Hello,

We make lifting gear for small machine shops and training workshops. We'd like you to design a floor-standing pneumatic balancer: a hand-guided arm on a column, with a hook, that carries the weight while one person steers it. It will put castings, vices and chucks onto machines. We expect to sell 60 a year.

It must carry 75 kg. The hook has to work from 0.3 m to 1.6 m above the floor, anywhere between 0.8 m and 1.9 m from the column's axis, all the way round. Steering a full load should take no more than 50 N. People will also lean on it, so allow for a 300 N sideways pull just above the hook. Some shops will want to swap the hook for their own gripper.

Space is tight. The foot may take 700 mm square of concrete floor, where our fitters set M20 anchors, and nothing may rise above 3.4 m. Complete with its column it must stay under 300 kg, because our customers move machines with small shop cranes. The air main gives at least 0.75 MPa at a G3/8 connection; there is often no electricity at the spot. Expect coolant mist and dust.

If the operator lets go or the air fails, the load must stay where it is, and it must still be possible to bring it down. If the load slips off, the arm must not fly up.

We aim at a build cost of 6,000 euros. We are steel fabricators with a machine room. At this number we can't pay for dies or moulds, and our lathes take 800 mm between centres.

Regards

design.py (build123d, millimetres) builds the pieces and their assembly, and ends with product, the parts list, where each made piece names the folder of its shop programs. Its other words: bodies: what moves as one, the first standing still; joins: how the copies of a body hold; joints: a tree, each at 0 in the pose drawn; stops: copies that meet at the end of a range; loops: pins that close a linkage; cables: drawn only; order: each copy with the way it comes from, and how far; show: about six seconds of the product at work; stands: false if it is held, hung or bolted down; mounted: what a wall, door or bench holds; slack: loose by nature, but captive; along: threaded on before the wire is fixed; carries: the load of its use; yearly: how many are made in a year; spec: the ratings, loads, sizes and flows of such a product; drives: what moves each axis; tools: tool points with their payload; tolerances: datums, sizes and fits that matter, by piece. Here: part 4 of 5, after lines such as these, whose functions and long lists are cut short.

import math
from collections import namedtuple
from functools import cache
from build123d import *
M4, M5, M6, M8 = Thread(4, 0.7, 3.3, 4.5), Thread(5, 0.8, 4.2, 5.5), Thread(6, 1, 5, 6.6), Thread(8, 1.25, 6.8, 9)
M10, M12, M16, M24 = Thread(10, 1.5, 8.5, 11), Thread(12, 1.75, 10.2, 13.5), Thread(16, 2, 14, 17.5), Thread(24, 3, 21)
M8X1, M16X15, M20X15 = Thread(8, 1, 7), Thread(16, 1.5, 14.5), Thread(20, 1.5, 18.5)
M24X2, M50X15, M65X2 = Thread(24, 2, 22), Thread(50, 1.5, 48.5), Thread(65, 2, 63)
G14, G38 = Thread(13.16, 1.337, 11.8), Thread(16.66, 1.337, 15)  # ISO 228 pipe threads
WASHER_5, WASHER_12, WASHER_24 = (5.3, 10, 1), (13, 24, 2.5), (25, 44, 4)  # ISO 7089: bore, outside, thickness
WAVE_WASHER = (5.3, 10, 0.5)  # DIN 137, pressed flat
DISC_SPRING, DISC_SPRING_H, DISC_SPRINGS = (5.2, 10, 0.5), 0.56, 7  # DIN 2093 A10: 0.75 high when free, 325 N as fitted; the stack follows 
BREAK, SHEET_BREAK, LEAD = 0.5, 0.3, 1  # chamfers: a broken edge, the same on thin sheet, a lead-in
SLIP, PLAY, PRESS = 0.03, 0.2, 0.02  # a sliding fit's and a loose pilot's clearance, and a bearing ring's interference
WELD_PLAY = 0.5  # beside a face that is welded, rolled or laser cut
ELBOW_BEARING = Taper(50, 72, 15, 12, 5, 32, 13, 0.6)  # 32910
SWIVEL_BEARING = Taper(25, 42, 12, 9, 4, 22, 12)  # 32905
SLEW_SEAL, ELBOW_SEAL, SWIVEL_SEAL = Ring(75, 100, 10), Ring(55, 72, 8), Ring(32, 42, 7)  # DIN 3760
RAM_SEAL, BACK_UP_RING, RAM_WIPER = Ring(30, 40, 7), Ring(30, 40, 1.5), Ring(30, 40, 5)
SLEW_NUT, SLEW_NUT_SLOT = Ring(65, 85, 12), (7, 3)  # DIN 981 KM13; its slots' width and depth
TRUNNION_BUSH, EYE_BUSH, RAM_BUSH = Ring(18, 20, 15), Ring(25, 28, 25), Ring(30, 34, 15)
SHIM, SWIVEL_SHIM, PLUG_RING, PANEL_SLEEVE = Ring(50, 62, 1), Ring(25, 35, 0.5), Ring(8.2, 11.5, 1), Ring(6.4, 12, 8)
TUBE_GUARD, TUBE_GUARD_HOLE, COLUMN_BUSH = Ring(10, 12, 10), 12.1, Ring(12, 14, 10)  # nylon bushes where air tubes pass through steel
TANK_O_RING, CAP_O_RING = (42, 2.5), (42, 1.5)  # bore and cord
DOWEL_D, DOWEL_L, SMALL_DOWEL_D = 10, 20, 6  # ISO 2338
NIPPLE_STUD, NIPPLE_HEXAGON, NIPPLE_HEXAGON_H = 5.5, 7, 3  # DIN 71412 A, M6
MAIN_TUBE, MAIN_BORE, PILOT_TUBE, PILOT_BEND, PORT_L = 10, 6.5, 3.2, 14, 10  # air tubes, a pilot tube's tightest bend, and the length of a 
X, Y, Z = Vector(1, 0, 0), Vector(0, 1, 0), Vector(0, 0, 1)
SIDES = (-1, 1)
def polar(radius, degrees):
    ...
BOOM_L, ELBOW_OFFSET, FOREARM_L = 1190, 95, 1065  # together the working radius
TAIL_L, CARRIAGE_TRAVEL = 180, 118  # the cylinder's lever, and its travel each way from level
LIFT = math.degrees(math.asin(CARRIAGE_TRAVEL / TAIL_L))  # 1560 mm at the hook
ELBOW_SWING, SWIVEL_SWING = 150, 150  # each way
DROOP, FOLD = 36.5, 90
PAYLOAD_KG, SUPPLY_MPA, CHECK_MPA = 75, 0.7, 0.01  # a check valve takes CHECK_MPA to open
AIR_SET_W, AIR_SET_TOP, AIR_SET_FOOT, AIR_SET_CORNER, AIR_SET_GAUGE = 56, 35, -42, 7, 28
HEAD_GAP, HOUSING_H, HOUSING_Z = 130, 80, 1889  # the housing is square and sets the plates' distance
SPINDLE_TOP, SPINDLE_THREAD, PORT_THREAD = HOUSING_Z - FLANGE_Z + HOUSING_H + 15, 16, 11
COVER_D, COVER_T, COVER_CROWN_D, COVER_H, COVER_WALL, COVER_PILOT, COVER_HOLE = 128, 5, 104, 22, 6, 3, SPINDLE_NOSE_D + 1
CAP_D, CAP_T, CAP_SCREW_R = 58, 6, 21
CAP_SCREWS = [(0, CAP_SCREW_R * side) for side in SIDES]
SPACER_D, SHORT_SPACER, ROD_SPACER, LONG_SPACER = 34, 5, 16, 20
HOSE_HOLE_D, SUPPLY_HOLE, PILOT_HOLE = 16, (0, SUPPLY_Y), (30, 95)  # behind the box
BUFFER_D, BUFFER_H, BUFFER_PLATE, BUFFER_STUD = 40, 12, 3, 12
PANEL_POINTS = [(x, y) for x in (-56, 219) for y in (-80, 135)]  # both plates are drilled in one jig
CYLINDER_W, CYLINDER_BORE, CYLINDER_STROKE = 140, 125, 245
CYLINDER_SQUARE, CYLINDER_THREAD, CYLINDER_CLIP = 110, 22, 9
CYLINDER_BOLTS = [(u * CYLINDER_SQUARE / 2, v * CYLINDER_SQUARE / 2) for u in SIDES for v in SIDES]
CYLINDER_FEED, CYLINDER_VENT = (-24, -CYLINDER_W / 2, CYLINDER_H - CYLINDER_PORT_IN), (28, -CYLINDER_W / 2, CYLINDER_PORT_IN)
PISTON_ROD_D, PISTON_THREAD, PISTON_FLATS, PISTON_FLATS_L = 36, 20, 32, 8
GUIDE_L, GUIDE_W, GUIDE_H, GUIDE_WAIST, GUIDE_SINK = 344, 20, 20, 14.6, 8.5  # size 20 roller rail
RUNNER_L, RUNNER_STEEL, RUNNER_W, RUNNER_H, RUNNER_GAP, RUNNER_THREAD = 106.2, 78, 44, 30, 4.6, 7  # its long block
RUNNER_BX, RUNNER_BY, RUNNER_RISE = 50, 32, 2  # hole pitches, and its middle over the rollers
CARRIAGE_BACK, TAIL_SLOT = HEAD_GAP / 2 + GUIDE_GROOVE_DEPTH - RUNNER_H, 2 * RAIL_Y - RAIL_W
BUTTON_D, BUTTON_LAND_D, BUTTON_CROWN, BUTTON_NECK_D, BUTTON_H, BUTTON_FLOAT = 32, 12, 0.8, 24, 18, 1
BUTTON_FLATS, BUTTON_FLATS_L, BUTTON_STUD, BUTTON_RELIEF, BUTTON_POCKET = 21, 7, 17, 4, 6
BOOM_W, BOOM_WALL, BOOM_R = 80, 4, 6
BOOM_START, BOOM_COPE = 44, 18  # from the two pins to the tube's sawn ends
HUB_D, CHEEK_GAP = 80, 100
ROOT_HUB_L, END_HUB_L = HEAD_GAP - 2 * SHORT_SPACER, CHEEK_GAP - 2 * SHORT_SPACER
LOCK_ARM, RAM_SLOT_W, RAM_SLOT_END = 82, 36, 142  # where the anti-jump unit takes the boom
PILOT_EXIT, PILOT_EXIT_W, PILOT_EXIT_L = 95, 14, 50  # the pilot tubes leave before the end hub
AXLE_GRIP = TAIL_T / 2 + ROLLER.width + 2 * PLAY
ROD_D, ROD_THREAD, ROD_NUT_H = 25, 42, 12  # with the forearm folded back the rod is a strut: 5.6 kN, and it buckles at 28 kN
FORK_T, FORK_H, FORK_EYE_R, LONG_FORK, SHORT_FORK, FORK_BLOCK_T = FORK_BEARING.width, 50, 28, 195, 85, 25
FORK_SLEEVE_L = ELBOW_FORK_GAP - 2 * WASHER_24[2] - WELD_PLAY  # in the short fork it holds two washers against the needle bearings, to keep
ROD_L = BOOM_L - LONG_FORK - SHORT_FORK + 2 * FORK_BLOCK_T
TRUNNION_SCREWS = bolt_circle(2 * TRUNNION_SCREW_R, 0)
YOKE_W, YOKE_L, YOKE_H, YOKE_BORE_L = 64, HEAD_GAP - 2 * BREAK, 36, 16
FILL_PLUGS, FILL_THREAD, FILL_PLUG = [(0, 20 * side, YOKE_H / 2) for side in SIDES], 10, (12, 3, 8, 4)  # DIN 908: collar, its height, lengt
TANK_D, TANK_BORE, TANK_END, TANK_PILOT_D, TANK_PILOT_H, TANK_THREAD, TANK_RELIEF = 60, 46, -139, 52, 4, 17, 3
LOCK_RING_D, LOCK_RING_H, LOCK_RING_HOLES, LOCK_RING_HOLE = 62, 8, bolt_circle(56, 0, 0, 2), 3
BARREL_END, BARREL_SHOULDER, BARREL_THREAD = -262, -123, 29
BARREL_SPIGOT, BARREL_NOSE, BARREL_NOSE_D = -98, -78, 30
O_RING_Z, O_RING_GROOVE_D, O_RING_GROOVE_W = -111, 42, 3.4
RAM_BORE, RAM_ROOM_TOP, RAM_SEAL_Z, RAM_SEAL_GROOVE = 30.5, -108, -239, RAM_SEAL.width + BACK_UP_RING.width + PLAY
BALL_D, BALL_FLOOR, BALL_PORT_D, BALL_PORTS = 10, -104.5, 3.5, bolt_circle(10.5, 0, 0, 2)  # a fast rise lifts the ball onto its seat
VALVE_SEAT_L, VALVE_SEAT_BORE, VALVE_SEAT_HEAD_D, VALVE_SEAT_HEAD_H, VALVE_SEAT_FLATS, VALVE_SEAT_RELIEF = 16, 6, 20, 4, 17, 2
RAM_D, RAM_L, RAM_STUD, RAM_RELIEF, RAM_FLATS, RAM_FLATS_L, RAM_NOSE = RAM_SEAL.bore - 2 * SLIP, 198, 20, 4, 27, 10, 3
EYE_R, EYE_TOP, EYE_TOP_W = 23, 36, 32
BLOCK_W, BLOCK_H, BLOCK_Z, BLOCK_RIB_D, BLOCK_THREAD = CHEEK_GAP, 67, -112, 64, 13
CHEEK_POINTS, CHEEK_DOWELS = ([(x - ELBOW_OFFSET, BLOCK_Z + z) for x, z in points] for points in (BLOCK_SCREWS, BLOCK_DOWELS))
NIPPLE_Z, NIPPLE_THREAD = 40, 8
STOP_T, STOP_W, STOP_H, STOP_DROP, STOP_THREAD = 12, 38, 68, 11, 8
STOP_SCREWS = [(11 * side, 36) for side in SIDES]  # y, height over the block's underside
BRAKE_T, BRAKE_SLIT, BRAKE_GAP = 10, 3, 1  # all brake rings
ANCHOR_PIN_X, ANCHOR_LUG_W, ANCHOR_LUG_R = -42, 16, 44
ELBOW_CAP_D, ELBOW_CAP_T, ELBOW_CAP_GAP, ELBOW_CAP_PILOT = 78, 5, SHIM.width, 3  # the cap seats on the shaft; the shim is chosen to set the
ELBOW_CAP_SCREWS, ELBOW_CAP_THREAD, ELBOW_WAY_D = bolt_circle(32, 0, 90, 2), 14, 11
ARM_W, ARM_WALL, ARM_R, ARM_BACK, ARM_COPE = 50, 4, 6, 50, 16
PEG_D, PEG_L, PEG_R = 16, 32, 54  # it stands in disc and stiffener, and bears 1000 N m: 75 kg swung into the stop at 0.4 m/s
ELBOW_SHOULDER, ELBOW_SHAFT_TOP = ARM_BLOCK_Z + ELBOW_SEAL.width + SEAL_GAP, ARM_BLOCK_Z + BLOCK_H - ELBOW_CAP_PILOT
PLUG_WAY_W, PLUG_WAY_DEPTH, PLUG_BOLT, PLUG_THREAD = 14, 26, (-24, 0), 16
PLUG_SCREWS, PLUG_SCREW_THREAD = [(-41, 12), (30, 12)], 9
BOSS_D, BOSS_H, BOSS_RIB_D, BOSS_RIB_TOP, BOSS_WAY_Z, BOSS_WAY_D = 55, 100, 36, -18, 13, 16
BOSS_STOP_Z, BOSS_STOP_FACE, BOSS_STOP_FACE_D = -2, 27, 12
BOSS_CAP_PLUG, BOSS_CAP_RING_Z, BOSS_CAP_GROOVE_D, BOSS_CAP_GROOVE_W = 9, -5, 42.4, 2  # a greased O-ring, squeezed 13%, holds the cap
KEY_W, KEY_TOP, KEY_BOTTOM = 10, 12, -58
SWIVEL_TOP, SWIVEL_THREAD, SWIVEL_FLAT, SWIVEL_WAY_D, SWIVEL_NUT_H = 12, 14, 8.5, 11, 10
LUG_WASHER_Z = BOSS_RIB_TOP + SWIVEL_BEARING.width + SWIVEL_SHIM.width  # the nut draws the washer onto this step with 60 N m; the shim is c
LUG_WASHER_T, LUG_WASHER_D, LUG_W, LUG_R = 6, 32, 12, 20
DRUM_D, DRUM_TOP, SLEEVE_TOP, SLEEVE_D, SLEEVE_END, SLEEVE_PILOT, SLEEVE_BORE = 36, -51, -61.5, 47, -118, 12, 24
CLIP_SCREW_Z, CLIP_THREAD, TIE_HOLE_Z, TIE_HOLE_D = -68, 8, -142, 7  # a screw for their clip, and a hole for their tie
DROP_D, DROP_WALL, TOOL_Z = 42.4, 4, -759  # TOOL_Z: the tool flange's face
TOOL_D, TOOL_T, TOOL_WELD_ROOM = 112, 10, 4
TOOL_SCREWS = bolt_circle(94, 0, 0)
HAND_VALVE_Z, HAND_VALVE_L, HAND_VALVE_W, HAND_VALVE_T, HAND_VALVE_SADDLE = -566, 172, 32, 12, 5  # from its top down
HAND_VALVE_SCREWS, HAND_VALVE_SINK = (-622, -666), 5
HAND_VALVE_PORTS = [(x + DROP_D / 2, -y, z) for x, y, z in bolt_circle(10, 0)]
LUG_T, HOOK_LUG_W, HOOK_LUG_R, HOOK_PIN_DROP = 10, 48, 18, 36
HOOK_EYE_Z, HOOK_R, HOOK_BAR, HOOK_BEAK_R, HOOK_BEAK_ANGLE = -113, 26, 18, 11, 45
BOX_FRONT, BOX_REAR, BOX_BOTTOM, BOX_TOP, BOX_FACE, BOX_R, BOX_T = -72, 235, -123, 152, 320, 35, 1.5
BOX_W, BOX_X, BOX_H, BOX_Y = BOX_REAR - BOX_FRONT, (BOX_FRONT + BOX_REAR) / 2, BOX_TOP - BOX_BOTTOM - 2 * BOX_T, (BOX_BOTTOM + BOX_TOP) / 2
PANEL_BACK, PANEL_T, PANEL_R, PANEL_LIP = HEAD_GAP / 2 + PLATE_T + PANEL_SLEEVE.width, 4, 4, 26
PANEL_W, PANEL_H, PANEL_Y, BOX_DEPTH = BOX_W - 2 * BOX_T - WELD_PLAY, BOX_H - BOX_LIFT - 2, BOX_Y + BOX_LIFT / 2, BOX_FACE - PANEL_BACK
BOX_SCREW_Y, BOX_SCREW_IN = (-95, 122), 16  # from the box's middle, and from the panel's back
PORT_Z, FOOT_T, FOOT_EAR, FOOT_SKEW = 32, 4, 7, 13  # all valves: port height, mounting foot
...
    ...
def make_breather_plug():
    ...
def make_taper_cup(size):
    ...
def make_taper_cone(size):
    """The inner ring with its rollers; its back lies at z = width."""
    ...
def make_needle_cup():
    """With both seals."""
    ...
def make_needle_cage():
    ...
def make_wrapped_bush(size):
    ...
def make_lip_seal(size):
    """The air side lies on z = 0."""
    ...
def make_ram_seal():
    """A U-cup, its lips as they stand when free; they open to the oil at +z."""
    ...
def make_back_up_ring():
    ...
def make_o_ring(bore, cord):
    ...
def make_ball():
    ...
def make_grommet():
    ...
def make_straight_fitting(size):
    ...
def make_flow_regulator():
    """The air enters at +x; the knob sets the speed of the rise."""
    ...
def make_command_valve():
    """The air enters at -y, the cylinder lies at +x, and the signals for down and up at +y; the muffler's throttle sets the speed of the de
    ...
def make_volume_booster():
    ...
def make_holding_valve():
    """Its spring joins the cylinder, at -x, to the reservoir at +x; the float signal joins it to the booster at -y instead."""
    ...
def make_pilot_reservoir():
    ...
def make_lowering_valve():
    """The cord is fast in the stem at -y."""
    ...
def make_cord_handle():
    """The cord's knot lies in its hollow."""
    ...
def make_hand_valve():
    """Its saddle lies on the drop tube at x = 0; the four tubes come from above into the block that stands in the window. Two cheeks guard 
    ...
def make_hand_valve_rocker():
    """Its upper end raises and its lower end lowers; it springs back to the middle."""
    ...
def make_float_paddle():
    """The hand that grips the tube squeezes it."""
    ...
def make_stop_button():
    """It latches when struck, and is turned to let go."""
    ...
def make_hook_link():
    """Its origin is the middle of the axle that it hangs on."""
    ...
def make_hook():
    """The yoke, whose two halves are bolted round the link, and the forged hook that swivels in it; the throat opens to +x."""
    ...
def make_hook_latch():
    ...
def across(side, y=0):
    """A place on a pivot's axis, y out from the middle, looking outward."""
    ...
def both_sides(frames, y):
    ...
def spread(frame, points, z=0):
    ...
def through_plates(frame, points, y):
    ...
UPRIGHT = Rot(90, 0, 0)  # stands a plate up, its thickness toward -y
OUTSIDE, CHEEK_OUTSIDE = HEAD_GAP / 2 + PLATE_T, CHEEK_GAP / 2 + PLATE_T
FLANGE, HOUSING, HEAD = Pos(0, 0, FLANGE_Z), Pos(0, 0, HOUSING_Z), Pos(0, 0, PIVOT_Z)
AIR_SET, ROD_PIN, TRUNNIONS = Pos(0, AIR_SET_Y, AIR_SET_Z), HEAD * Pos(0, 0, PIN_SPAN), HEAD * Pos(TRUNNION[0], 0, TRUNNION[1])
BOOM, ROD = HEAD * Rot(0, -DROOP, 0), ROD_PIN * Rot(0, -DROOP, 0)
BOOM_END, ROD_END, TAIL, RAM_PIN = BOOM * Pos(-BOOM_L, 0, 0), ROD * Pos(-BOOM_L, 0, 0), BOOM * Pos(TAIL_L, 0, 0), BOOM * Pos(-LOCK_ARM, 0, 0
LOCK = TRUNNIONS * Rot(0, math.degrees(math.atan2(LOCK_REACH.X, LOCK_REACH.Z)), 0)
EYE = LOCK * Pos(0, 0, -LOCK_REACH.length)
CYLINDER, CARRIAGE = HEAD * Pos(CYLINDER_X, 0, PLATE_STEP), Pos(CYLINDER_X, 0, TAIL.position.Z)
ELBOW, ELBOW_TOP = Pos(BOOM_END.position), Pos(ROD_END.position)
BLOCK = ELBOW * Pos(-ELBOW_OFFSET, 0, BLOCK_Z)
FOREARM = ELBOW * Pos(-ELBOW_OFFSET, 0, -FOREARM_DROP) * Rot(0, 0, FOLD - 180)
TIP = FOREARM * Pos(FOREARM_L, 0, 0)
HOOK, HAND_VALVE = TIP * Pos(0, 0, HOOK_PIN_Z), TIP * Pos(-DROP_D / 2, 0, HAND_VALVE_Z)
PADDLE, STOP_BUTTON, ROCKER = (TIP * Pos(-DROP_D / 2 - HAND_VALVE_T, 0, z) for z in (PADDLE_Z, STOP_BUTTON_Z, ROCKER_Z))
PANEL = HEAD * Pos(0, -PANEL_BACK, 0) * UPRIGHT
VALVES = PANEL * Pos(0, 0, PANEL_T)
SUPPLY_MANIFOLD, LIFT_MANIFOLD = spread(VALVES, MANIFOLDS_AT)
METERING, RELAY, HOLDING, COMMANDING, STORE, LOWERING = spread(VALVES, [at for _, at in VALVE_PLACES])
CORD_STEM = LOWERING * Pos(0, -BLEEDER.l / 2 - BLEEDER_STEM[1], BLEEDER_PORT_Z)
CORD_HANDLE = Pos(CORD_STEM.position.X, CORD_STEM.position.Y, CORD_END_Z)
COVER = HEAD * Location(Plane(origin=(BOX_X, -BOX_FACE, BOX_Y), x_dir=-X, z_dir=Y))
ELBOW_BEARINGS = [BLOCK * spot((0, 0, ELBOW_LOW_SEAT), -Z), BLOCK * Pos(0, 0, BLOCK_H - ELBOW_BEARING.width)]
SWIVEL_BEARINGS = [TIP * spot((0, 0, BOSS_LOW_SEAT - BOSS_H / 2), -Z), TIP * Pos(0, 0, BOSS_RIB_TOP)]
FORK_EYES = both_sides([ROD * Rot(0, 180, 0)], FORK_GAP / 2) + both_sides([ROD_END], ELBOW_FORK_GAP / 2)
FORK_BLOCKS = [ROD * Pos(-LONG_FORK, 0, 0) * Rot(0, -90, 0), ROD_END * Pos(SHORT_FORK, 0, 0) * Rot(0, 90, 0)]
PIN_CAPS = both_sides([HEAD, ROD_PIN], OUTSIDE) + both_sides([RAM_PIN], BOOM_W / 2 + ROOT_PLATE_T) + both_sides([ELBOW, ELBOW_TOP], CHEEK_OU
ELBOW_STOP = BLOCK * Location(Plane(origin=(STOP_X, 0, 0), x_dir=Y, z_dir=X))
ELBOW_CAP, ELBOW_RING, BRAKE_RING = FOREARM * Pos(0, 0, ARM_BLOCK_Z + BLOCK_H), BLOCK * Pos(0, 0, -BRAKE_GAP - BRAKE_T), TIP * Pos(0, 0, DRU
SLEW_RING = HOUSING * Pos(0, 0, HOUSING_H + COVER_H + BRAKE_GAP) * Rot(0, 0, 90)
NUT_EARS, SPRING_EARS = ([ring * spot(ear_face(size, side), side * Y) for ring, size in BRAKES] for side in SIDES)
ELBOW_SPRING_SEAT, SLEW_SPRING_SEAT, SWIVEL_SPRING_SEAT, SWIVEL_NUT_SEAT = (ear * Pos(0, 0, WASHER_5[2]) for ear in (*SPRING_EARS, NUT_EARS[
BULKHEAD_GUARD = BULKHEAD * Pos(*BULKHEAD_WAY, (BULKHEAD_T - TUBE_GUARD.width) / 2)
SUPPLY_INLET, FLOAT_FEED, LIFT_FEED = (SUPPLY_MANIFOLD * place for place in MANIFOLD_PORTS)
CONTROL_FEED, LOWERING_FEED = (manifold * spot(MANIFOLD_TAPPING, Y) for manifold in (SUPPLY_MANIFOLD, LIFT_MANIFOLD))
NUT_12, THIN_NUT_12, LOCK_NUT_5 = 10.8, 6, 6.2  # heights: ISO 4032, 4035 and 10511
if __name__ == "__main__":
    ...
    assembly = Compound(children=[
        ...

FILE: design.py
        *[place * make_sunk_screw(M6, 12) for cap in PIN_CAPS for place in spread(cap, [(0, 0), *CAP_SCREWS], CAP_T)],  # Pin cap screw
        *[place * make_short_spacer() for place in both_sides([HEAD], ROOT_HUB_L / 2) + both_sides([ELBOW, ELBOW_TOP], END_HUB_L / 2)],  # Short spacer
        *[place * make_rod_spacer() for place in both_sides([ROD_PIN], HEAD_GAP / 2 - ROD_SPACER)],  # Rod spacer
        *[place * make_long_spacer() for place in both_sides([RAM_PIN], BOOM_W / 2 - BOOM_WALL - LONG_SPACER)],  # Long spacer

        *[place * make_long_fork_plate() for place in FORK_EYES[:2]],  # Long fork plate
        *[place * make_short_fork_plate() for place in FORK_EYES[2:]],  # Short fork plate
        FORK_BLOCKS[0] * make_fine_fork_block(),  # Fine fork block-1
        FORK_BLOCKS[1] * make_coarse_fork_block(),  # Coarse fork block-1
        *[place * make_needle_cup() for place in FORK_EYES],  # Needle cup
        *[place * make_needle_cage() for place in FORK_EYES],  # Needle cage
        ELBOW_TOP * across(1, -FORK_SLEEVE_L / 2) * make_fork_sleeve(),  # Fork sleeve-1
        *[place * make_plain_ring(*WASHER_24) for place in both_sides([ELBOW_TOP], FORK_SLEEVE_L / 2)],  # Fork washer
        FORK_BLOCKS[0] * Pos(0, 0, -FORK_BLOCK_T) * make_parallel_rod(),  # Parallel rod-1
        FORK_BLOCKS[0] * make_nut(M24X2, ROD_NUT_H),  # Fine lock nut-1
        FORK_BLOCKS[1] * make_nut(M24, ROD_NUT_H),  # Coarse lock nut-1

        LOCK * make_trunnion_block(),  # Trunnion block-1
        LOCK * make_oil_reservoir(),  # Oil reservoir-1
        *[place * make_wrapped_bush(TRUNNION_BUSH) for place in both_sides([LOCK], YOKE_L / 2 - TRUNNION_BUSH.width)],  # Trunnion bush
        *[place * make_trunnion_pin() for place in both_sides([TRUNNIONS], OUTSIDE)],  # Trunnion pin
        *[place * make_sunk_screw(M4, 12) for pin in both_sides([TRUNNIONS], OUTSIDE) for place in spread(pin, TRUNNION_SCREWS, CAP_T)],  # Trunnion screw
        *[place * make_plain_ring(*PLUG_RING) for place in spread(LOCK, FILL_PLUGS, YOKE_H / 2)],  # Sealing ring
        LOCK * Pos(FILL_PLUGS[0]) * Pos(0, 0, PLUG_RING.width) * make_fill_plug(),  # Fill plug-1
        LOCK * Pos(FILL_PLUGS[1]) * Pos(0, 0, PLUG_RING.width) * make_breather_plug(),  # Breather plug-1
        LOCK * make_pressure_tube(),  # Pressure tube-1
        LOCK * Pos(0, 0, TANK_END - LOCK_RING_H) * make_lock_ring(),  # Lock ring-1
        LOCK * Pos(0, 0, O_RING_Z) * make_o_ring(*TANK_O_RING),  # O-ring-1
        LOCK * Pos(0, 0, BALL_FLOOR + BALL_D / 2) * make_ball(),  # Valve ball-1
        LOCK * Pos(0, 0, BARREL_NOSE) * make_valve_seat(),  # Valve seat-1
        LOCK * Pos(0, 0, RAM_SEAL_Z) * make_back_up_ring(),  # Back-up ring-1
        LOCK * Pos(0, 0, RAM_SEAL_Z + BACK_UP_RING.width) * make_ram_seal(),  # Ram seal-1
        LOCK * Pos(0, 0, BARREL_END + RAM_WIPER.width) * make_wrapped_bush(RAM_BUSH),  # Ram bush-1
        LOCK * Pos(0, 0, BARREL_END) * make_lip_seal(RAM_WIPER),  # Ram wiper-1
        EYE * Pos(0, 0, EYE_TOP) * make_ram(),  # Ram-1
        EYE * UPRIGHT * make_ram_eye(),  # Ram eye-1
        EYE * across(1, -EYE_BUSH.width / 2) * make_wrapped_bush(EYE_BUSH),  # Eye bush-1

        *[ELBOW * Pos(0, y, 0) * UPRIGHT * make_elbow_cheek() for y in (-CHEEK_GAP / 2, CHEEK_OUTSIDE)],  # Elbow cheek
        BLOCK * make_elbow_block(),  # Elbow block-1
        *[place * make_dowel(DOWEL_D) for place in through_plates(ELBOW, CHEEK_DOWELS, CHEEK_OUTSIDE - DOWEL_L)],  # Cheek dowel
        *[place * make_button_screw(M10, 20) for place in through_plates(ELBOW, CHEEK_POINTS, CHEEK_OUTSIDE)],  # Cheek screw
        BLOCK * make_lip_seal(ELBOW_SEAL),  # Elbow seal-1
        *[place * make_taper_cup(ELBOW_BEARING) for place in ELBOW_BEARINGS],  # Elbow bearing cup
        *[place * make_taper_cone(ELBOW_BEARING) for place in ELBOW_BEARINGS],  # Elbow bearing cone
        BLOCK * spot((-BLOCK_W / 2, 0, NIPPLE_Z), -X) * make_grease_nipple(),  # Grease nipple-1
        *[place * make_dowel(SMALL_DOWEL_D) for place in (BLOCK * Pos(ANCHOR_PIN_X, 0, -DOWEL_L / 2), SLEW_RING * Pos(ANCHOR_PIN_X, 0, -BRAKE_GAP - COVER_WALL))],  # Anchor pin
        ELBOW_RING * make_elbow_brake_ring(),  # Elbow brake ring-1
        *[seat * spot((0, 0, (k + k % 2) * DISC_SPRING_H), (-1) ** k * Z) * make_disc_spring() for seat in (ELBOW_SPRING_SEAT, SLEW_SPRING_SEAT) for k in range(DISC_SPRINGS)],  # Disc spring
        ELBOW_SPRING_SEAT * Pos(0, 0, DISC_SPRINGS * DISC_SPRING_H) * make_cap_screw(M5, 35),  # Elbow brake screw-1
        *[place * make_plain_ring(*WASHER_5) for place in (*SPRING_EARS, NUT_EARS[-1])],  # Brake washer
        *[place * make_nut(M5, LOCK_NUT_5) for place in (*NUT_EARS[:-1], SWIVEL_NUT_SEAT)],  # Brake nut
        ELBOW_STOP * make_elbow_stop(),  # Elbow stop-1
        *[place * make_cap_screw(M6, 18) for place in spread(ELBOW_STOP, STOP_SCREWS, STOP_T)],  # Elbow stop screw
        ELBOW_CAP * make_plain_ring(*SHIM),  # Shim-1
        ELBOW_CAP * make_elbow_cap(),  # Elbow cap-1
        *[place * make_cap_screw(M10, 20) for place in spread(ELBOW_CAP, ELBOW_CAP_SCREWS, ELBOW_CAP_GAP + ELBOW_CAP_T)],  # Elbow cap screw

        FOREARM * make_elbow_shaft(),  # Elbow shaft-1
        FOREARM * Pos(PEG_R, 0, ARM_W / 2) * make_dowel(PEG_D, PEG_L),  # Stop peg-1
        FOREARM * Pos(0, 0, ARM_W / 2) * make_stiffener(),  # Stiffener-1
        FOREARM * make_forearm_tube(),  # Forearm tube-1
        FOREARM * make_forearm_plug(),  # Forearm plug-1
        *[place * make_cap_screw(M10, 16) for place in through_plates(FOREARM, [PLUG_BOLT], ARM_W / 2)],  # Plug bolt
        *[place * make_button_screw(M6, 10) for place in through_plates(FOREARM, PLUG_SCREWS, ARM_W / 2)],  # Plug screw
        TIP * make_tip_boss(),  # Tip boss-1
        TIP * Pos((BOSS_D + KEY_W) / 2, 0, KEY_BOTTOM) * make_key_bar(),  # Key bar-1
        TIP * Pos(0, 0, BOSS_H / 2) * make_boss_cap(),  # Boss cap-1
        TIP * Pos(0, 0, BOSS_H / 2 + BOSS_CAP_RING_Z) * make_o_ring(*CAP_O_RING),  # Cap O-ring-1
        TIP * spot((0, BOSS_STOP_FACE, BOSS_STOP_Z), Y) * make_cap_screw(M6, 10),  # Swivel stop screw-1
        TIP * Pos(0, 0, -BOSS_H / 2) * make_lip_seal(SWIVEL_SEAL),  # Swivel seal-1
        *[place * make_taper_cup(SWIVEL_BEARING) for place in SWIVEL_BEARINGS],  # Swivel bearing cup
        *[place * make_taper_cone(SWIVEL_BEARING) for place in SWIVEL_BEARINGS],  # Swivel bearing cone
        TIP * Pos(0, 0, LUG_WASHER_Z - SWIVEL_SHIM.width) * make_plain_ring(*SWIVEL_SHIM),  # Swivel shim-1
        TIP * Pos(0, 0, LUG_WASHER_Z) * make_stop_washer(),  # Stop washer-1
        TIP * Pos(0, 0, LUG_WASHER_Z + LUG_WASHER_T) * make_nut(M20X15, SWIVEL_NUT_H),  # Swivel nut-1
        BRAKE_RING * make_brake_ring(),  # Brake ring-1
        SWIVEL_SPRING_SEAT * make_plain_ring(*WAVE_WASHER),  # Wave washer-1
        SWIVEL_SPRING_SEAT * Pos(0, 0, WAVE_WASHER[2]) * make_cap_screw(M5, 35),  # Brake screw-1

        TIP * make_swivel_shaft(),  # Swivel shaft-1
        TIP * Pos(0, 0, DRUM_TOP) * make_swivel_collar(),  # Swivel collar-1
        TIP * spot((-SLEEVE_D / 2, 0, CLIP_SCREW_Z), -X) * make_cap_screw(M5, 6),  # Clip screw-1
        TIP * make_drop_tube(),  # Drop tube-1
        TIP * Pos(0, 0, TOOL_Z) * make_tool_flange(),  # Tool flange-1
        HAND_VALVE * make_hand_valve(),  # Hand valve-1
        ROCKER * make_hand_valve_rocker(),  # Hand valve rocker-1
        PADDLE * make_float_paddle(),  # Float paddle-1
        STOP_BUTTON * spot((0, 0, 0), -X) * make_stop_button(),  # Stop button-1
        *[TIP * spot((HAND_VALVE_SINK - DROP_D / 2 - HAND_VALVE_T, 0, z), -X) * make_cap_screw(M4, 12) for z in HAND_VALVE_SCREWS],  # Hand valve screw
        TIP * Pos(0, 0, TOOL_Z - TOOL_T) * make_hook_flange(),  # Hook flange-1
        *[place * make_cap_screw(M8, 25) for place in spread(TIP, TOOL_SCREWS, TOOL_Z + TOOL_T)],  # Tool screw
        *[HOOK * Pos(0, y, 0) * UPRIGHT * make_hook_lug() for y in (LUG_T + WELD_PLAY - AXLE_GRIP, AXLE_GRIP - WELD_PLAY)],  # Hook lug
        HOOK * make_hook_link(),  # Hook link-1
        HOOK * make_hook(),  # Hook-1
        HOOK * make_hook_latch(),  # Hook latch-1

        PANEL * Pos(BOX_X, PANEL_Y, 0) * make_valve_panel(),  # Valve panel-1
        *[place * make_plain_ring(*PANEL_SLEEVE) for place in spread(PANEL, PANEL_POINTS, -PANEL_SLEEVE.width)],  # Panel sleeve
        *[place * make_cap_screw(M6, 20) for place in spread(VALVES, PANEL_POINTS)],  # Panel screw
        *[place * make_grommet() for place in spread(VALVES, [SUPPLY_HOLE, PILOT_HOLE])],  # Grommet
        *[place * make_manifold() for place in (SUPPLY_MANIFOLD, LIFT_MANIFOLD)],  # Manifold
        *[place * make_cap_screw(M4, 50) for place in spread(VALVES, MANIFOLD_POINTS, MANIFOLD_H)],  # Manifold screw
        *[place * make_straight_fitting(PILOT_FITTING) for place in (CONTROL_FEED, LOWERING_FEED)],  # Pilot fitting
        *[place * make_straight_fitting(CHECK_VALVE) for place in (FLOAT_FEED, LIFT_FEED)],  # Check valve
        METERING * make_flow_regulator(),  # Flow regulator-1
        RELAY * make_volume_booster(),  # Volume booster-1
        HOLDING * make_holding_valve(),  # Holding valve-1
        COMMANDING * make_command_valve(),  # Command valve-1
        STORE * make_pilot_reservoir(),  # Pilot reservoir-1
        LOWERING * make_lowering_valve(),  # Lowering valve-1
        CORD_HANDLE * make_cord_handle(),  # Cord handle-1

        *[place * make_cap_screw(M4, 8) for place in spread(VALVES, VALVE_SCREWS, FOOT_T)],  # Valve screw
        COVER * make_box_cover(),  # Box cover-1
        HEAD * Pos(BOX_X, -PANEL_BACK, BOX_BOTTOM) * make_cover_end(),  # Cover end-1
        HEAD * Pos(BOX_X, -PANEL_BACK, BOX_TOP) * Rot(0, 180, 0) * make_cover_top(),  # Cover top-1
        *[COVER * spot((-side * BOX_W / 2, y, BOX_DEPTH - BOX_SCREW_IN), -side * X) * make_button_screw(M4, 6) for side in SIDES for y in BOX_SCREW_Y],  # Cover screw
    ])


# ================================================================ the product
MILD, STRUCTURAL, FREE_CUTTING, CASE_STEEL, C45 = "mild steel S235", "structural steel S355", "free-cutting steel 11SMnPb30", "case-hardening steel 16MnCr5", "steel C45"
SHEET_STEEL, ALUMINIUM, ACETAL, BRASS = "steel DC01", "aluminium 6061-T6", "acetal (POM)", "brass C360"
BLUE, ORANGE, WHITE, ZINC, GROUND, BLACKENED = "#033a95 paint", "#c05e13 paint", "#f2f2f2 paint", "zinc steel", "ground steel", "blackened steel"
LIFT_FORCE = round((SUPPLY_MPA - CHECK_MPA) * math.pi * CYLINDER_BORE ** 2 / 4)
PAYLOAD_N, HAND_N = round(9.81 * PAYLOAD_KG), 300


def copies(name, *numbers):
    return [f"{name}-{number}" for number in numbers or [1]]


def run(name, last, first=1):
    return copies(name, *range(first, last + 1))


def ones(*names):
    return [f"{name}-1" for name in names]


def point(frame, *local):
    return [round(value, 3) for value in (frame * Pos(*local or (0, 0, 0))).position]


def heading(frame, way, length=1):
    return [round(value, 6) for value in (frame * Pos(Vector(way).normalized() * length)).position - frame.position]


def thread(size, male, start, end):
    return {"male": male, "d": size.d, "pitch": size.pitch, "from": list(start), "to": list(end)}


def axial(size, male, start, end):
    return thread(size, male, (0, 0, start), (0, 0, end))


def made(material, finish, *names, **more):
    return {name: {"folder": name.lower().replace(" ", "_"), "material": material, "finish": finish, **more} for name in names}


def standard(catalogue, *names, **more):
    return {name: {"bought": catalogue, "finish": ZINC, **more} for name in names}


def unit(catalogue, material, finish, grams, *threads, **more):
    return {"bought": catalogue, "material": material, "finish": finish, "grams": grams, **({"threads": list(threads)} if threads else {}), **more}


def bearing(catalogue, parts):
    return {name: unit(catalogue, "bearing steel 100Cr6", GROUND, grams) for name, grams in parts.items()}


def joined(how, pieces, others):
    """Pairs in turn; a single other piece takes them all."""
    return [[piece, other, how] for piece, other in zip(pieces, others * len(pieces) if len(others) == 1 else others)]


def hinge(name, on, moves, frame, way, **more):
    return {"name": name, "type": "hinge", "on": on, "moves": moves, "at": point(frame), "axis": list(way), **more}


def put(names, way=None, travel=None, frame=Location()):
    step = {"put": [names] if isinstance(names, str) else names}
    return step if way is None else {**step, "from": heading(frame, way), "travel": travel}


def slid_in(name, *moves):
    return {"put": [name], "path": [list(move) for move in moves]}


def pair(names, travel, frame=Location()):
    """The first half of the copies goes in from -y, the second from +y."""
    half = len(names) // 2
    return [put(names[:half], -Y, travel, frame), put(names[half:], Y, travel, frame)]


def group(name, *steps):
    return {"group": name, "steps": list(steps)}


def capped(*numbers):
    """Pin caps and their screws; odd caps lie at -y."""
    return [put(names, Y if number % 2 == 0 else -Y, 15) for number in numbers for names in (copies("Pin cap", number), run("Pin cap screw", 3 * number, 3 * number - 2))]


def via(body, frame, local, way):
    return [body, point(frame, *local), heading(frame, way)]


def port(frame, valve, way, z=PORT_Z, inward=False):
    """The mouth of a valve's push-in port."""
    return via("head", frame, (way.X * (valve.w / 2 + PORT_L), way.Y * (valve.l / 2 + PORT_L), z), -way if inward else way)


def mouth(body, frame, fitting, inward=False):
    local, way = ((fitting.reach, 0, fitting.height), X) if fitting.reach else ((0, 0, fitting.height), Z)
    return via(body, frame, local, -way if inward else way)


def air_tube(d, finish, *through):
    return {"d": d, "finish": finish, "through": list(through)}


def pilot_line(strand):
    """From the box through boom, elbow, forearm and drop tube to the hand valve; the four lines run in one bundle."""
    up, aside = polar((PILOT_TUBE + PLAY) / math.sqrt(2), 45 + 90 * strand)

    def bundled(body, frame, local, way, side=Y):
        return via(body, frame, tuple(Vector(local) + side * aside + side.cross(Vector(way)).normalized() * up), way)

    crest = BOSS_WAY_Z + 7
    return [bundled("head", VALVES, (*PILOT_HOLE, PILOT_BEND), -Z, X),
            bundled("head", HEAD, (PILOT_HOLE[0], 5 - HEAD_GAP / 2, PILOT_HOLE[1]), Y, X),
            bundled("boom", BOOM, (8, -27, 58), (-1, 0, -0.45)),
            bundled("boom", BOOM, (-BOOM_START, -27, 29), (-1, 0, -0.35)),
            bundled("boom", BOOM, (-LOCK_ARM, -27, 26), -X),
            *[bundled("boom", BULKHEAD_GUARD, (0, 0, z), -Z, X) for z in (TUBE_GUARD.width, 0)],
            bundled("boom", BOOM, (-BOOM_L / 2, 0, 0), -X),
            bundled("boom", BOOM_END, (PILOT_EXIT + PILOT_EXIT_L, 0, 12), (-1, 0, 0.2)),
            bundled("boom", BOOM_END, (PILOT_EXIT, 0, BOOM_W / 2), (-1, 0, 1)),
            bundled("elbow", ELBOW, (-ELBOW_OFFSET / 2, 0, 75), (-1, 0, -0.5)),
            bundled("elbow", BLOCK, (0, 0, BLOCK_H + 45), -Z, Y.rotate(Axis.Z, FOLD / 2)),
            *[bundled("forearm", FOREARM, (0, 0, z), -Z, -Y) for z in (ELBOW_SHAFT_TOP, 18)],
            *[bundled("forearm", FOREARM, (x, 0, 0), X, -Y) for x in (18, FOREARM_L - 100)],
            bundled("forearm", TIP, (-BOSS_D / 2, 0, BOSS_WAY_Z), (1, 0, 0.7), -Y),
            bundled("forearm", TIP, (-PILOT_BEND, 0, crest), X, -Y),
            bundled("forearm", TIP, (0, 0, crest - PILOT_BEND), -Z, -Y),
            bundled("drop", TIP, (0, 0, SLEEVE_END), -Z, -Y),
            via("drop", HAND_VALVE, HAND_VALVE_PORTS[strand], -Z)]


def on_panel(x, y, way, z=PORT_Z):
    return via("head", VALVES, (x, y, z), way)


CYLINDER_NAME = "compact air cylinder, double acting, bore 125, stroke 245, body 326 long, female rod thread M16, low friction, 1 MPa"
GUIDE_NAME, UNION_NAME = "roller guide size 20 x 344 with long block, static moment 900 N m", "rotary push-in elbow G1/4 for tube 10, ball bearing, 1 MPa"
BUFFER_NAME, HOOK_NAME = "polyurethane stop buffer 40 x 12, 90 Shore A, with stud M8 x 12", "swivel load hook with latch and link, 0.5 t"
HAND_VALVE_NAME = "hand control valve: spring-centred rocker and paddle on three 3/2, latching stop button 3/2 in their feed, push-in 3.2, 1 MPa"
SHUT_OFF_NAME = "shut-off valve 3/2, venting, lockable, elbow G3/8 for tube 10, 1 MPa"
MAIN_AIR, PILOT_AIR, CORD = "#f2f2f2 plastic", "#1f4fb0 plastic", "#033a95 plastic"
HAND_CONTROL = ones("Hand valve", "Hand valve rocker", "Float paddle", "Stop button")
ELBOW_SPRINGS, SLEW_SPRINGS = run("Disc spring", DISC_SPRINGS), run("Disc spring", 2 * DISC_SPRINGS, DISC_SPRINGS + 1)

product = {
    "name": "Floor-column pneumatic balancer, 75 kg",
    "yearly": 60,
    "pieces": {
        **made(MILD, BLUE, "Base plate", "Column", "Gusset", "Flange rib", "Air set bracket", "Column flange",
               "Elbow cheek", "Key bar", "Drop tube", "Tool flange", "Hook flange", "Hook lug", "Trunnion block"),
        **made(STRUCTURAL, BLUE, "Buffer plate", "Cylinder seat", "Slew housing", "Box side plate", "Guide side plate", "Boom tube", "Boom bulkhead", "Root plate", "Root hub", "End hub",
               "Boom tail", "Long fork plate", "Short fork plate", "Elbow block", "Elbow stop", "Elbow shaft", "Stiffener", "Forearm tube", "Tip boss", "Elbow cap"),
        **made(C45, BLUE, "Slew spindle", threads=[axial(M65X2, True, SPINDLE_TOP, SPINDLE_TOP - SPINDLE_THREAD)]),
        **made(STRUCTURAL, BLUE, "Swivel shaft", threads=[axial(M20X15, True, SWIVEL_TOP, SWIVEL_TOP - SWIVEL_THREAD)]),
        **made(STRUCTURAL, BLUE, "Fine fork block", threads=[axial(M24X2, False, 0, -FORK_BLOCK_T)]),
        **made(STRUCTURAL, BLUE, "Coarse fork block", threads=[axial(M24, False, 0, -FORK_BLOCK_T)]),
        **made(C45, BLUE, "Parallel rod", threads=[axial(M24X2, True, 0, ROD_THREAD), axial(M24, True, ROD_L, ROD_L - ROD_THREAD)]),
        **made(STRUCTURAL, BLUE, "Oil reservoir", threads=[axial(M50X15, False, TANK_END, TANK_END + TANK_THREAD)]),
        **made(C45, BLUE, "Pressure tube", threads=[axial(M50X15, True, BARREL_SHOULDER, BARREL_SHOULDER - BARREL_THREAD), axial(M16X15, False, BARREL_NOSE, BARREL_NOSE - VALVE_SEAT_L - LEAD)]),
        **made(FREE_CUTTING, ZINC, "Lock ring", threads=[axial(M50X15, False, 0, LOCK_RING_H)]),
        **made(BRASS, "brass", "Valve seat", threads=[axial(M16X15, True, -VALVE_SEAT_L, -VALVE_SEAT_RELIEF)]),
        **made(C45, "chrome", "Ram", threads=[axial(M16, True, -RAM_STUD, -RAM_RELIEF)]),
        **made(C45, BLACKENED, "Ram eye", threads=[thread(M16, False, (0, EYE_TOP, 0), (0, EYE_TOP - RAM_STUD - M16.pitch, 0))]),
        **made(C45, BLACKENED, "Carriage"),
        **made(C45, BLACKENED, "Rod button", threads=[axial(M16, True, BUTTON_H + BUTTON_STUD, BUTTON_H + BUTTON_RELIEF)]),
        **{name: {"folder": "guide_rail", "material": C45, "finish": GROUND} for name in ("Roof rail", "Jaw rail")},
        **made(CASE_STEEL, GROUND, "Head pin", "Elbow pin", "Ram pin"),
        **made(C45, ZINC, "Axle", "Trunnion pin"),
        **made(FREE_CUTTING, ZINC, "Pin cap", "Short spacer", "Rod spacer", "Long spacer", "Root sleeve", "End sleeve", "Fork sleeve", "Head stay", "Swivel collar"),
        **made(STRUCTURAL, ZINC, "Stop washer", "Keeper plate"),
        **made(ALUMINIUM, BLUE, "Slew cover", "Forearm plug"),
        **made(ALUMINIUM, "aluminium", "Manifold"),
        **made(ACETAL, "white plastic", "Brake ring", "Boss cap"),
        **{name: {"folder": "elbow_brake_ring", "material": ACETAL, "finish": "#033a95 plastic"} for name in ("Elbow brake ring", "Slew brake ring")},
        **made(MILD, BLUE, "Valve panel"),
        **made(SHEET_STEEL, BLUE, "Box cover", "Cover end", "Cover top", "Head guard", "Hand hole cover"),

        **standard("ISO4762 M4x8", "Valve screw"), **standard("ISO4762 M4x12", "Hand valve screw"), **standard("ISO4762 M4x50", "Manifold screw"), **standard("ISO4762 M5x6", "Clip screw"),
        **standard("ISO4762 M5x10", "Carriage short screw"), **standard("ISO4762 M5x12", "Slew cover screw"), **standard("ISO4762 M5x18", "Linear guide screw"),
        **standard("ISO4762 M5x20", "Roof rail screw", "Jaw rail screw"), **standard("ISO4762 M5x35", "Brake screw", "Elbow brake screw", "Slew brake screw"),
        **standard("ISO4762 M6x8", "Air set screw"), **standard("ISO4762 M6x10", "Swivel stop screw"), **standard("ISO4762 M6x18", "Elbow stop screw"),
        **standard("ISO4762 M6x20", "Buffer plate screw", "Panel screw"), **standard("ISO4762 M10x20", "Elbow cap screw"),
        **standard("ISO4762 M8x25", "Seat screw", "Tool screw"), **standard("ISO4762 M10x16", "Plug bolt"),
        **standard("ISO4762 M12x30", "Stay screw", "Cylinder bolt"), **standard("ISO4762 M16x35", "Housing screw"),
        **standard("ISO7380 M4x6", "Cover screw"), **standard("ISO7380 M4x8", "Guard screw", "Hand hole screw"), **standard("ISO7380 M6x10", "Plug screw"),
        **standard("ISO7380 M6x12", "Keeper screw"), **standard("ISO7380 M10x20", "Cheek screw"),
        **standard("ISO10642 M4x12", "Trunnion screw"), **standard("ISO10642 M6x12", "Pin cap screw"), **standard("ISO7089 M5", "Brake washer"), **standard("DIN137 M5", "Wave washer"),
        **standard("ISO4017 M12x70", "Flange bolt"), **standard("ISO7089 M12", "Flange washer", "Stay washer"), **standard("ISO4032 M12", "Flange nut"),
        **standard("ISO4035 M12", "Flange lock nut"), **standard("ISO4035 M20x1.5", "Swivel nut"), **standard("ISO4035 M24x2", "Fine lock nut"),
        **standard("ISO4035 M24", "Coarse lock nut"), **standard("ISO7089 M24", "Fork washer"), **standard("ISO7040 M5", "Brake nut"),
        **standard("ISO2338 10x20", "Housing dowel", "Cheek dowel", finish=BLUE), **standard("ISO2338 6x20", "Seat dowel", finish=BLUE),  # driven flush and painted over
        **standard("ISO2338 6x20", "Anchor pin", finish=GROUND), **standard("BALL 10", "Valve ball", finish=GROUND, rattles=True),
        **standard("ORING 42x2.5", "O-ring", finish="black rubber"), **standard("ORING 42x1.5", "Cap O-ring", finish="black rubber"),

        **bearing("taper roller bearing 32013, 65 x 100 x 23", {"Slew bearing cup": 205, "Slew bearing cone": 425}),
        **bearing("taper roller bearing 32910, 50 x 72 x 15", {"Elbow bearing cup": 65, "Elbow bearing cone": 120}),
        **bearing("taper roller bearing 32905, 25 x 42 x 12", {"Swivel bearing cup": 22, "Swivel bearing cone": 42}),
        **bearing("double row ball bearing 3305-2RS C3, 25 x 62 x 25.4", {"Boom bearing outer": 240, "Boom bearing inner": 110}),
        **bearing("drawn cup needle bearing HK2516-2RS, sealed, 25 x 32 x 16", {"Needle cup": 15, "Needle cage": 10}),
        **bearing("track roller bearing NATR12, 12 x 32 x 15", {"Roller tyre": 50, "Roller hub": 16}),
        "Stop peg": unit("hardened dowel pin 16 m6 x 32, steel, ISO 8734", "bearing steel 100Cr6", GROUND, 50),
        "Slew seal": unit("shaft seal DIN 3760 75 x 100 x 10, NBR", "rubber NBR", "black rubber", 48),
        "Elbow seal": unit("shaft seal DIN 3760 55 x 72 x 8, NBR", "rubber NBR", "black rubber", 20),
        "Swivel seal": unit("shaft seal DIN 3760 32 x 42 x 7, NBR", "rubber NBR", "black rubber", 6),
        "Ram seal": unit("hydraulic rod seal 30 x 40 x 7, polyurethane u-cup, 500 bar with a back-up ring", "TPU", "#1f4fb0 plastic", 3.7),
        "Back-up ring": unit("split back-up ring 30 x 40 x 1.5, POM, 700 bar", "acetal (POM)", "white plastic", 1.2, flexible=True),
        "Ram wiper": unit("rod wiper 30 x 40 x 5, NBR in a steel case", "rubber NBR", "black rubber", 5),
        "Ram bush": unit("wrapped composite bush 30 x 34 x 15", "steel", "steel", 23),
        "Eye bush": unit("wrapped composite bush 25 x 28 x 25", "steel", "steel", 24),
        "Trunnion bush": unit("wrapped composite bush 18 x 20 x 15", "steel", "steel", 7),
        "Hub circlip": unit("bore circlip DIN 472 62 x 2, groove 65 x 2.15", "spring steel", BLACKENED, 12, flexible=True),
        "Axle circlip": unit("shaft circlip DIN 471 12 x 1, groove 11.5 x 1.1", "spring steel", BLACKENED, 0.5, flexible=True),
        "Slew nut": unit("slotted nut DIN 981 KM13, M65x2", "steel", ZINC, 200, axial(M65X2, False, 0, SLEW_NUT.width)),
        "Tab washer": unit("tab washer DIN 5406 MB13, 65 x 92 x 1.5", "steel", "steel", 29),
        "Swivel shim": unit("shim ring DIN 988 25 x 35 x 0.5", "steel", "steel", 1.8),
        "Shim": unit("shim ring DIN 988 50 x 62 x 1", "steel", "steel", 8.3),
        "Disc spring": unit("disc spring DIN 2093 A, 10 x 5.2 x 0.5, 325 N", "spring steel 51CrV4", BLACKENED, 0.22, flexible=True),
        "Grease nipple": unit("grease nipple M6, DIN 71412 A, straight", "steel", BLACKENED, 3.1, axial(M6, True, 0, -NIPPLE_STUD)),
        "Tube guard": unit("nylon sleeve bush 10 x 12 x 10", "nylon PA6", "black plastic", 0.4),
        "Column bush": unit("nylon sleeve bush 12 x 14 x 10", "nylon PA6", "black plastic", 0.5),
        "Fill plug": unit("screw plug DIN908 M8x1, steel, hexagon socket 4", "steel", ZINC, 5.1, axial(M8X1, True, -1.5, -FILL_PLUG[2])),
        "Breather plug": unit("breather plug M8x1 with sintered filter, steel, hexagon socket 4", "steel", ZINC, 4.9, axial(M8X1, True, -1.5, -FILL_PLUG[2])),
        "Sealing ring": unit("flat sealing ring DIN 7603 8 x 11.5 x 1, copper, for M8", "copper", "copper", 0.5),
        "Panel sleeve": unit("spacer sleeve 12 x 6.4 x 8, steel", "steel", ZINC, 5),
        "Grommet": unit("rubber grommet for a 20 mm hole, 20 x 15, 4 mm panel", "rubber", "black rubber", 2.2, flexible=True),
        "Buffer stud": unit(BUFFER_NAME, "steel", ZINC, 34, axial(M8, True, 0, -BUFFER_STUD)),
        "Buffer pad": unit(BUFFER_NAME, "TPU", "black rubber", 14),
        "Linear guide rail": unit(GUIDE_NAME, "bearing steel 100Cr6", GROUND, 890),
        "Linear guide block": unit(GUIDE_NAME, "bearing steel 100Cr6", GROUND, 570,
                                   *[thread(M5, False, (u * RUNNER_BY / 2, v * RUNNER_BX / 2, RUNNER_H), (u * RUNNER_BY / 2, v * RUNNER_BX / 2, RUNNER_H - RUNNER_THREAD)) for u in SIDES for v in SIDES]),
        "Lift cylinder": unit(CYLINDER_NAME, "aluminium", WHITE, 8100, *[thread(G38, False, (x, y, z), (x, y + BURST_VALVE.stud + LEAD, z)) for x, y, z in (CYLINDER_FEED, CYLINDER_VENT)],
                              *[thread(M12, False, (x, y, 0), (x, y, CYLINDER_THREAD)) for x, y in CYLINDER_BOLTS]),
        "Lift piston": unit(CYLINDER_NAME, "steel", "chrome", 3400, axial(M16, False, 0, PISTON_THREAD)),
        "Silencer": unit("silencer G3/8", "acetal (POM)", "white plastic", 17, axial(G38, True, 0, -BURST_VALVE.stud)),
        "Air set": unit("filter regulator G3/8 with gauge and strap, 0.05 to 0.85 MPa, 5 um", "aluminium", WHITE, 480,
                        *[thread(G38, False, (side * AIR_SET_W / 2, 0, 0), (side * (AIR_SET_W / 2 - PORT_THREAD), 0, 0)) for side in SIDES]),
        "Shut-off valve": unit(SHUT_OFF_NAME, "brass", "nickel", 85, axial(G38, True, 0, -SHUT_OFF.stud)),
        "Shut-off lever": unit(SHUT_OFF_NAME, "steel", ZINC, 15),
        "Burst valve": unit("hose burst valve, elbow G3/8 for tube 10, shuts on an outflow of 400 NL/min, 1 MPa", "brass", "white plastic", 90, axial(G38, True, 0, -BURST_VALVE.stud)),
        "Main fitting": unit("push-in fitting G1/4 for tube 10", "brass", "nickel", 20, axial(G14, True, 0, -MAIN_FITTING.stud)),
        "Check valve": unit("non-return valve G1/4 to push-in 10, opens at 0.01 MPa", "brass", "nickel", 35, axial(G14, True, 0, -CHECK_VALVE.stud)),
        "Pilot fitting": unit("push-in fitting M5 for tube 3.2", "brass", "nickel", 5, axial(M5, True, 0, -PILOT_FITTING.stud)),
        "Rotary elbow stem": unit(UNION_NAME, "brass", "nickel", 30, axial(G14, True, 0, -MAIN_FITTING.stud)),
        "Rotary elbow body": unit(UNION_NAME, "brass", "nickel", 45),
        "Flow regulator": unit("flow regulator, pressure compensated, 0.02 MPa across its needle, to 200 NL/min, 1 MPa, push-in 10", "aluminium", WHITE, 150),
        "Volume booster": unit("volume booster 1:1, 1000 NL/min, relieving through a throttle silencer, push-in 10", "aluminium", WHITE, 450),
        "Holding valve": unit("air-piloted valve 3/2, seat type, any port as inlet, spring return, signal from 0.25 MPa, 1 MPa, push-in 10", "aluminium", WHITE, 260),
        "Command valve": unit("air-piloted valve 3/3, closed centre, seat type, with throttle silencer, signal from 0.25 MPa, 1 MPa, push-in 10", "aluminium", WHITE, 230),
        "Pilot reservoir": unit("air reservoir 0.1 L, 1.6 MPa, push-in 3.2", "aluminium", WHITE, 120),
        "Lowering valve": unit("pull-cord valve 2/2, normally shut, with exhaust throttle, 1 MPa, push-in 3.2", "aluminium", WHITE, 60),
        "Cord handle": unit("pull handle 20 x 40 for cord 3", "nylon PA6", CORD, 6),
        "Hand valve": unit(HAND_VALVE_NAME, "aluminium", BLUE, 190),
        "Hand valve rocker": unit(HAND_VALVE_NAME, "acetal (POM)", "black plastic", 9),
        "Float paddle": unit(HAND_VALVE_NAME, "acetal (POM)", "black plastic", 7),
        "Stop button": unit(HAND_VALVE_NAME, "acetal (POM)", "#c0281e plastic", 7),
        "Hook link": unit(HOOK_NAME, "steel", ZINC, 35), "Hook": unit(HOOK_NAME, "steel", ORANGE, 700), "Hook latch": unit(HOOK_NAME, "steel", ORANGE, 15),
    },
    # Roller tyres, needle cages, the valves' keys and lever and the hook's swivel and latch move inside their bought units; each is listed with its carrier
    "bodies": {
        "stand": ones("Base plate"),
        "head": ones("Slew housing", "Slew seal", "Slew cover", "Slew brake ring", "Slew brake screw", "Rotary elbow body", "Box side plate", "Guide side plate", "Cylinder seat",
                     "Buffer plate", "Linear guide rail", "Lift cylinder", "Burst valve", "Silencer", "Valve panel", "Flow regulator", "Volume booster", "Holding valve",
                     "Command valve", "Pilot reservoir", "Lowering valve", "Box cover", "Cover end", "Cover top", "Root sleeve", "Head guard")
        + ["Anchor pin-2", "Brake washer-2", "Brake nut-2"] + run("Main fitting", 5, 2) + SLEW_SPRINGS
        + run("Slew bearing cup", 2) + run("Slew cover screw", 4) + run("Housing dowel", 4) + run("Housing screw", 4) + run("Head stay", 3) + run("Stay washer", 6)
        + run("Stay screw", 6) + run("Seat screw", 6) + run("Seat dowel", 2) + run("Buffer plate screw", 6) + run("Buffer stud", 3) + run("Buffer pad", 3) + run("Linear guide screw", 6)
        + run("Cylinder bolt", 4) + run("Boom bearing inner", 2) + run("Head pin", 2) + run("Pin cap", 4)
        + run("Pin cap screw", 12) + run("Short spacer", 2) + run("Rod spacer", 2) + run("Trunnion pin", 2) + run("Trunnion screw", 8) + run("Panel sleeve", 4)
        + run("Panel screw", 4) + run("Grommet", 2) + run("Manifold", 2) + run("Manifold screw", 4) + run("Pilot fitting", 2) + run("Check valve", 2) + run("Valve screw", len(VALVE_SCREWS))
        + run("Cover screw", 4) + run("Guard screw", 6),
        "carriage": ones("Carriage", "Linear guide block", "Lift piston", "Rod button", "Keeper plate", "Jaw rail") + run("Roof rail", 2) + run("Roof rail screw", 4)
        + run("Jaw rail screw", 2) + run("Carriage short screw", 4) + run("Keeper screw", 2),
        "boom": ones("Boom tube", "Boom bulkhead", "Root hub", "End hub", "Boom tail", "Axle", "Ram pin") + ["Tube guard-2"] + run("Root plate", 2) + run("Hub circlip", 4) + run("Boom bearing outer", 4)
        + run("Axle circlip", 2) + run("Roller hub", 2) + run("Roller tyre", 2) + copies("Pin cap", 5, 6) + run("Pin cap screw", 18, 13) + run("Long spacer", 2),
        "rod": ones("Parallel rod", "Fine fork block", "Coarse fork block", "Fine lock nut", "Coarse lock nut") + run("Long fork plate", 2) + run("Short fork plate", 2)
        + run("Needle cup", 4) + run("Needle cage", 4),
        "anti-jump unit": ones("Trunnion block", "Oil reservoir", "Pressure tube", "Lock ring", "O-ring", "Valve ball", "Valve seat", "Ram seal", "Back-up ring", "Ram bush",
                               "Ram wiper", "Fill plug", "Breather plug") + run("Trunnion bush", 2) + run("Sealing ring", 2),
        "ram": ones("Ram", "Ram eye", "Eye bush"),
        "elbow": ones("Elbow block", "Elbow seal", "Grease nipple", "Anchor pin", "Elbow brake ring", "Elbow brake screw", "Brake washer", "Brake nut", "Elbow stop", "End sleeve", "Fork sleeve")
        + ELBOW_SPRINGS + run("Fork washer", 2) + run("Cheek dowel", 4) + run("Elbow cheek", 2) + run("Cheek screw", 8) + run("Elbow bearing cup", 2)
        + run("Elbow stop screw", 2) + run("Elbow pin", 2) + copies("Boom bearing inner", 3, 4) + run("Pin cap", 10, 7) + run("Pin cap screw", 30, 19) + run("Short spacer", 6, 3),
        "forearm": ones("Forearm tube", "Elbow shaft", "Elbow cap", "Stop peg", "Stiffener", "Forearm plug", "Tip boss", "Key bar", "Boss cap", "Swivel stop screw", "Brake ring",
                        "Brake screw", "Wave washer", "Shim", "Cap O-ring", "Swivel seal") + ["Brake nut-3"] + copies("Tube guard", 1, 3) + run("Brake washer", 4, 3)
        + run("Elbow bearing cone", 2) + run("Elbow cap screw", 2) + run("Plug bolt", 2) + run("Plug screw", 4) + run("Swivel bearing cup", 2),
        "drop": ones("Drop tube", "Swivel shaft", "Swivel collar", "Swivel shim", "Stop washer", "Swivel nut", "Clip screw", "Tool flange", "Hook flange") + HAND_CONTROL
        + run("Swivel bearing cone", 2) + run("Hand valve screw", 2) + run("Tool screw", 4) + run("Hook lug", 2) + copies("Axle", 2) + copies("Axle circlip", 3, 4),
        "hook": ones("Hook link", "Hook", "Hook latch"),
        "cord handle": ones("Cord handle"),
    },
    "joins": [
        *joined("weld", ones("Base plate", "Column flange", "Air set bracket") + run("Gusset", 4) + run("Flange rib", 4), ones("Column")),
        *joined("weld", run("Gusset", 4), ones("Base plate")), *joined("weld", run("Flange rib", 4), ones("Column flange")),
        *joined("weld", ones("Oil reservoir"), ones("Trunnion block")),
        *joined("weld", run("Root plate", 2) + ones("Boom bulkhead", "End hub"), ones("Boom tube")), *joined("weld", run("Root plate", 2) + ones("Boom tail"), ones("Root hub")),
        *joined("weld", run("Long fork plate", 2), ones("Fine fork block")), *joined("weld", run("Short fork plate", 2), ones("Coarse fork block")),
        *joined("weld", ones("Elbow shaft", "Stiffener", "Tip boss", "Key bar"), ones("Stiffener", "Forearm tube", "Forearm tube", "Tip boss")),
        *joined("weld", ones("Swivel shaft", "Tool flange"), ones("Drop tube")), *joined("weld", run("Hook lug", 2), ones("Hook flange")),
        *joined("weld", ones("Cover end", "Cover top"), ones("Box cover")),
        *joined("press", run("Slew bearing cup", 2) + ones("Slew seal") + run("Housing dowel", 4), ones("Slew housing")),
        *joined("press", run("Elbow bearing cup", 2) + ones("Elbow seal", "Anchor pin") + run("Cheek dowel", 4), ones("Elbow block")),
        *joined("press", run("Slew bearing cone", 2), ones("Slew spindle")), *joined("press", run("Elbow bearing cone", 2), ones("Elbow shaft")),
        *joined("press", run("Swivel bearing cone", 2), ones("Swivel shaft")),
        *joined("press", run("Boom bearing outer", 4), ones("Root hub", "Root hub", "End hub", "End hub")),
        *joined("press", run("Needle cup", 4), run("Long fork plate", 2) + run("Short fork plate", 2)),
        *joined("press", run("Swivel bearing cup", 2) + ones("Swivel seal"), ones("Tip boss")),
        *joined("press", ones("Tip boss", "Boss cap"), ones("Cap O-ring")),  # the ring is squeezed between the two, and the cap pulls out by hand
        *joined("press", run("Trunnion bush", 2), ones("Trunnion block")), *joined("press", ones("Ram bush", "Ram wiper", "Eye bush"), ones("Pressure tube", "Pressure tube", "Ram eye")),
        *joined("press", ["Anchor pin-2", "Stop peg-1", "Column bush-1"], ones("Slew cover", "Elbow shaft", "Column")), *joined("press", run("Seat dowel", 2), ones("Cylinder seat")),
        *joined("snap", run("Grommet", 2), ones("Valve panel")), *joined("glue", run("Tube guard", 3), ones("Elbow cap", "Boom bulkhead", "Forearm tube")),
    ],
    "joints": [
        hinge("slew", "stand", "head", HOUSING, Z, holds_by=["Slew brake ring-1", "Slew spindle-1"]),
        hinge("lift", "head", "boom", HEAD, Y, range=[round(DROOP - LIFT, 2), round(DROOP + LIFT, 2)]),
        hinge("rod", "head", "rod", ROD_PIN, Y),
        hinge("level", "boom", "elbow", ELBOW, Y),
        hinge("elbow", "elbow", "forearm", BLOCK, Z, range=[-ELBOW_SWING - FOLD, ELBOW_SWING - FOLD], holds_by=["Elbow brake ring-1", "Elbow shaft-1"]),
        hinge("swivel", "forearm", "drop", TIP, Z, range=[-SWIVEL_SWING, SWIVEL_SWING], holds_by=["Brake ring-1", "Swivel shaft-1"]),
        hinge("hook", "drop", "hook", HOOK, heading(HOOK, Y), slack=True),
        {"name": "stroke", "type": "slide", "on": "head", "moves": "carriage", "at": point(CARRIAGE, 0, CARRIAGE_BACK + RUNNER_H - GUIDE_H, RUNNER_RISE), "axis": list(Z)},
        hinge("trunnion", "head", "anti-jump unit", TRUNNIONS, Y),
        {"name": "ram", "type": "slide", "on": "anti-jump unit", "moves": "ram", "at": point(LOCK, 0, 0, BARREL_END), "axis": heading(LOCK, Z)},
        {"name": "cord", "type": "ball", "on": "head", "moves": "cord handle", "at": point(CORD_STEM), "axis": list(Z), "slack": True},
    ],
    "loops": [
        {"between": ["rod", "elbow"], "at": point(ELBOW_TOP), "axis": list(Y)},
        {"between": ["ram", "boom"], "at": point(RAM_PIN), "axis": list(Y)},
        {"between": ["carriage", "boom"], "at": point(TAIL), "axis": list(Y), "type": "slot", "along": list(X)},
    ],
    "stops": [
        {"joint": "lift", "at": round(DROOP - LIFT, 2), "between": ["Carriage-1", "Buffer pad-2"]},
        {"joint": "lift", "at": round(DROOP + LIFT, 2), "between": ["Carriage-1", "Buffer pad-1"]},
        *[{"joint": "elbow", "at": side * ELBOW_SWING - FOLD, "between": ["Stop peg-1", "Elbow stop-1"]} for side in SIDES],
        *[{"joint": "swivel", "at": side * SWIVEL_SWING, "between": ["Stop washer-1", "Swivel stop screw-1"]} for side in SIDES],
    ],
    # Air carries the load, 0.2 MPa empty and 0.6 MPa with 75 kg, of the 0.69 that reach the cylinder; the operator's hand turns slew, elbow and swivel.
    # The torque is that with the boom level; it falls with the boom's angle as the load's does.
    # The lift has no brake: trapped air holds the load, and the anti-jump unit stops a jump.
    "drives": [{"joint": "lift", "by": ["Lift cylinder-1", "Lift piston-1"], "rated": round(LIFT_FORCE * TAIL_L / 1000), "peak": round(LIFT_FORCE * TAIL_L / 1000), "speed": 16}],
    "tools": [{"on": "Hook-1", "at": point(HOOK, 0, 0, HOOK_EYE_Z), "payload_kg": PAYLOAD_KG}],
    "carries": [{"on": ["Hook-1"], "newtons": PAYLOAD_N}],
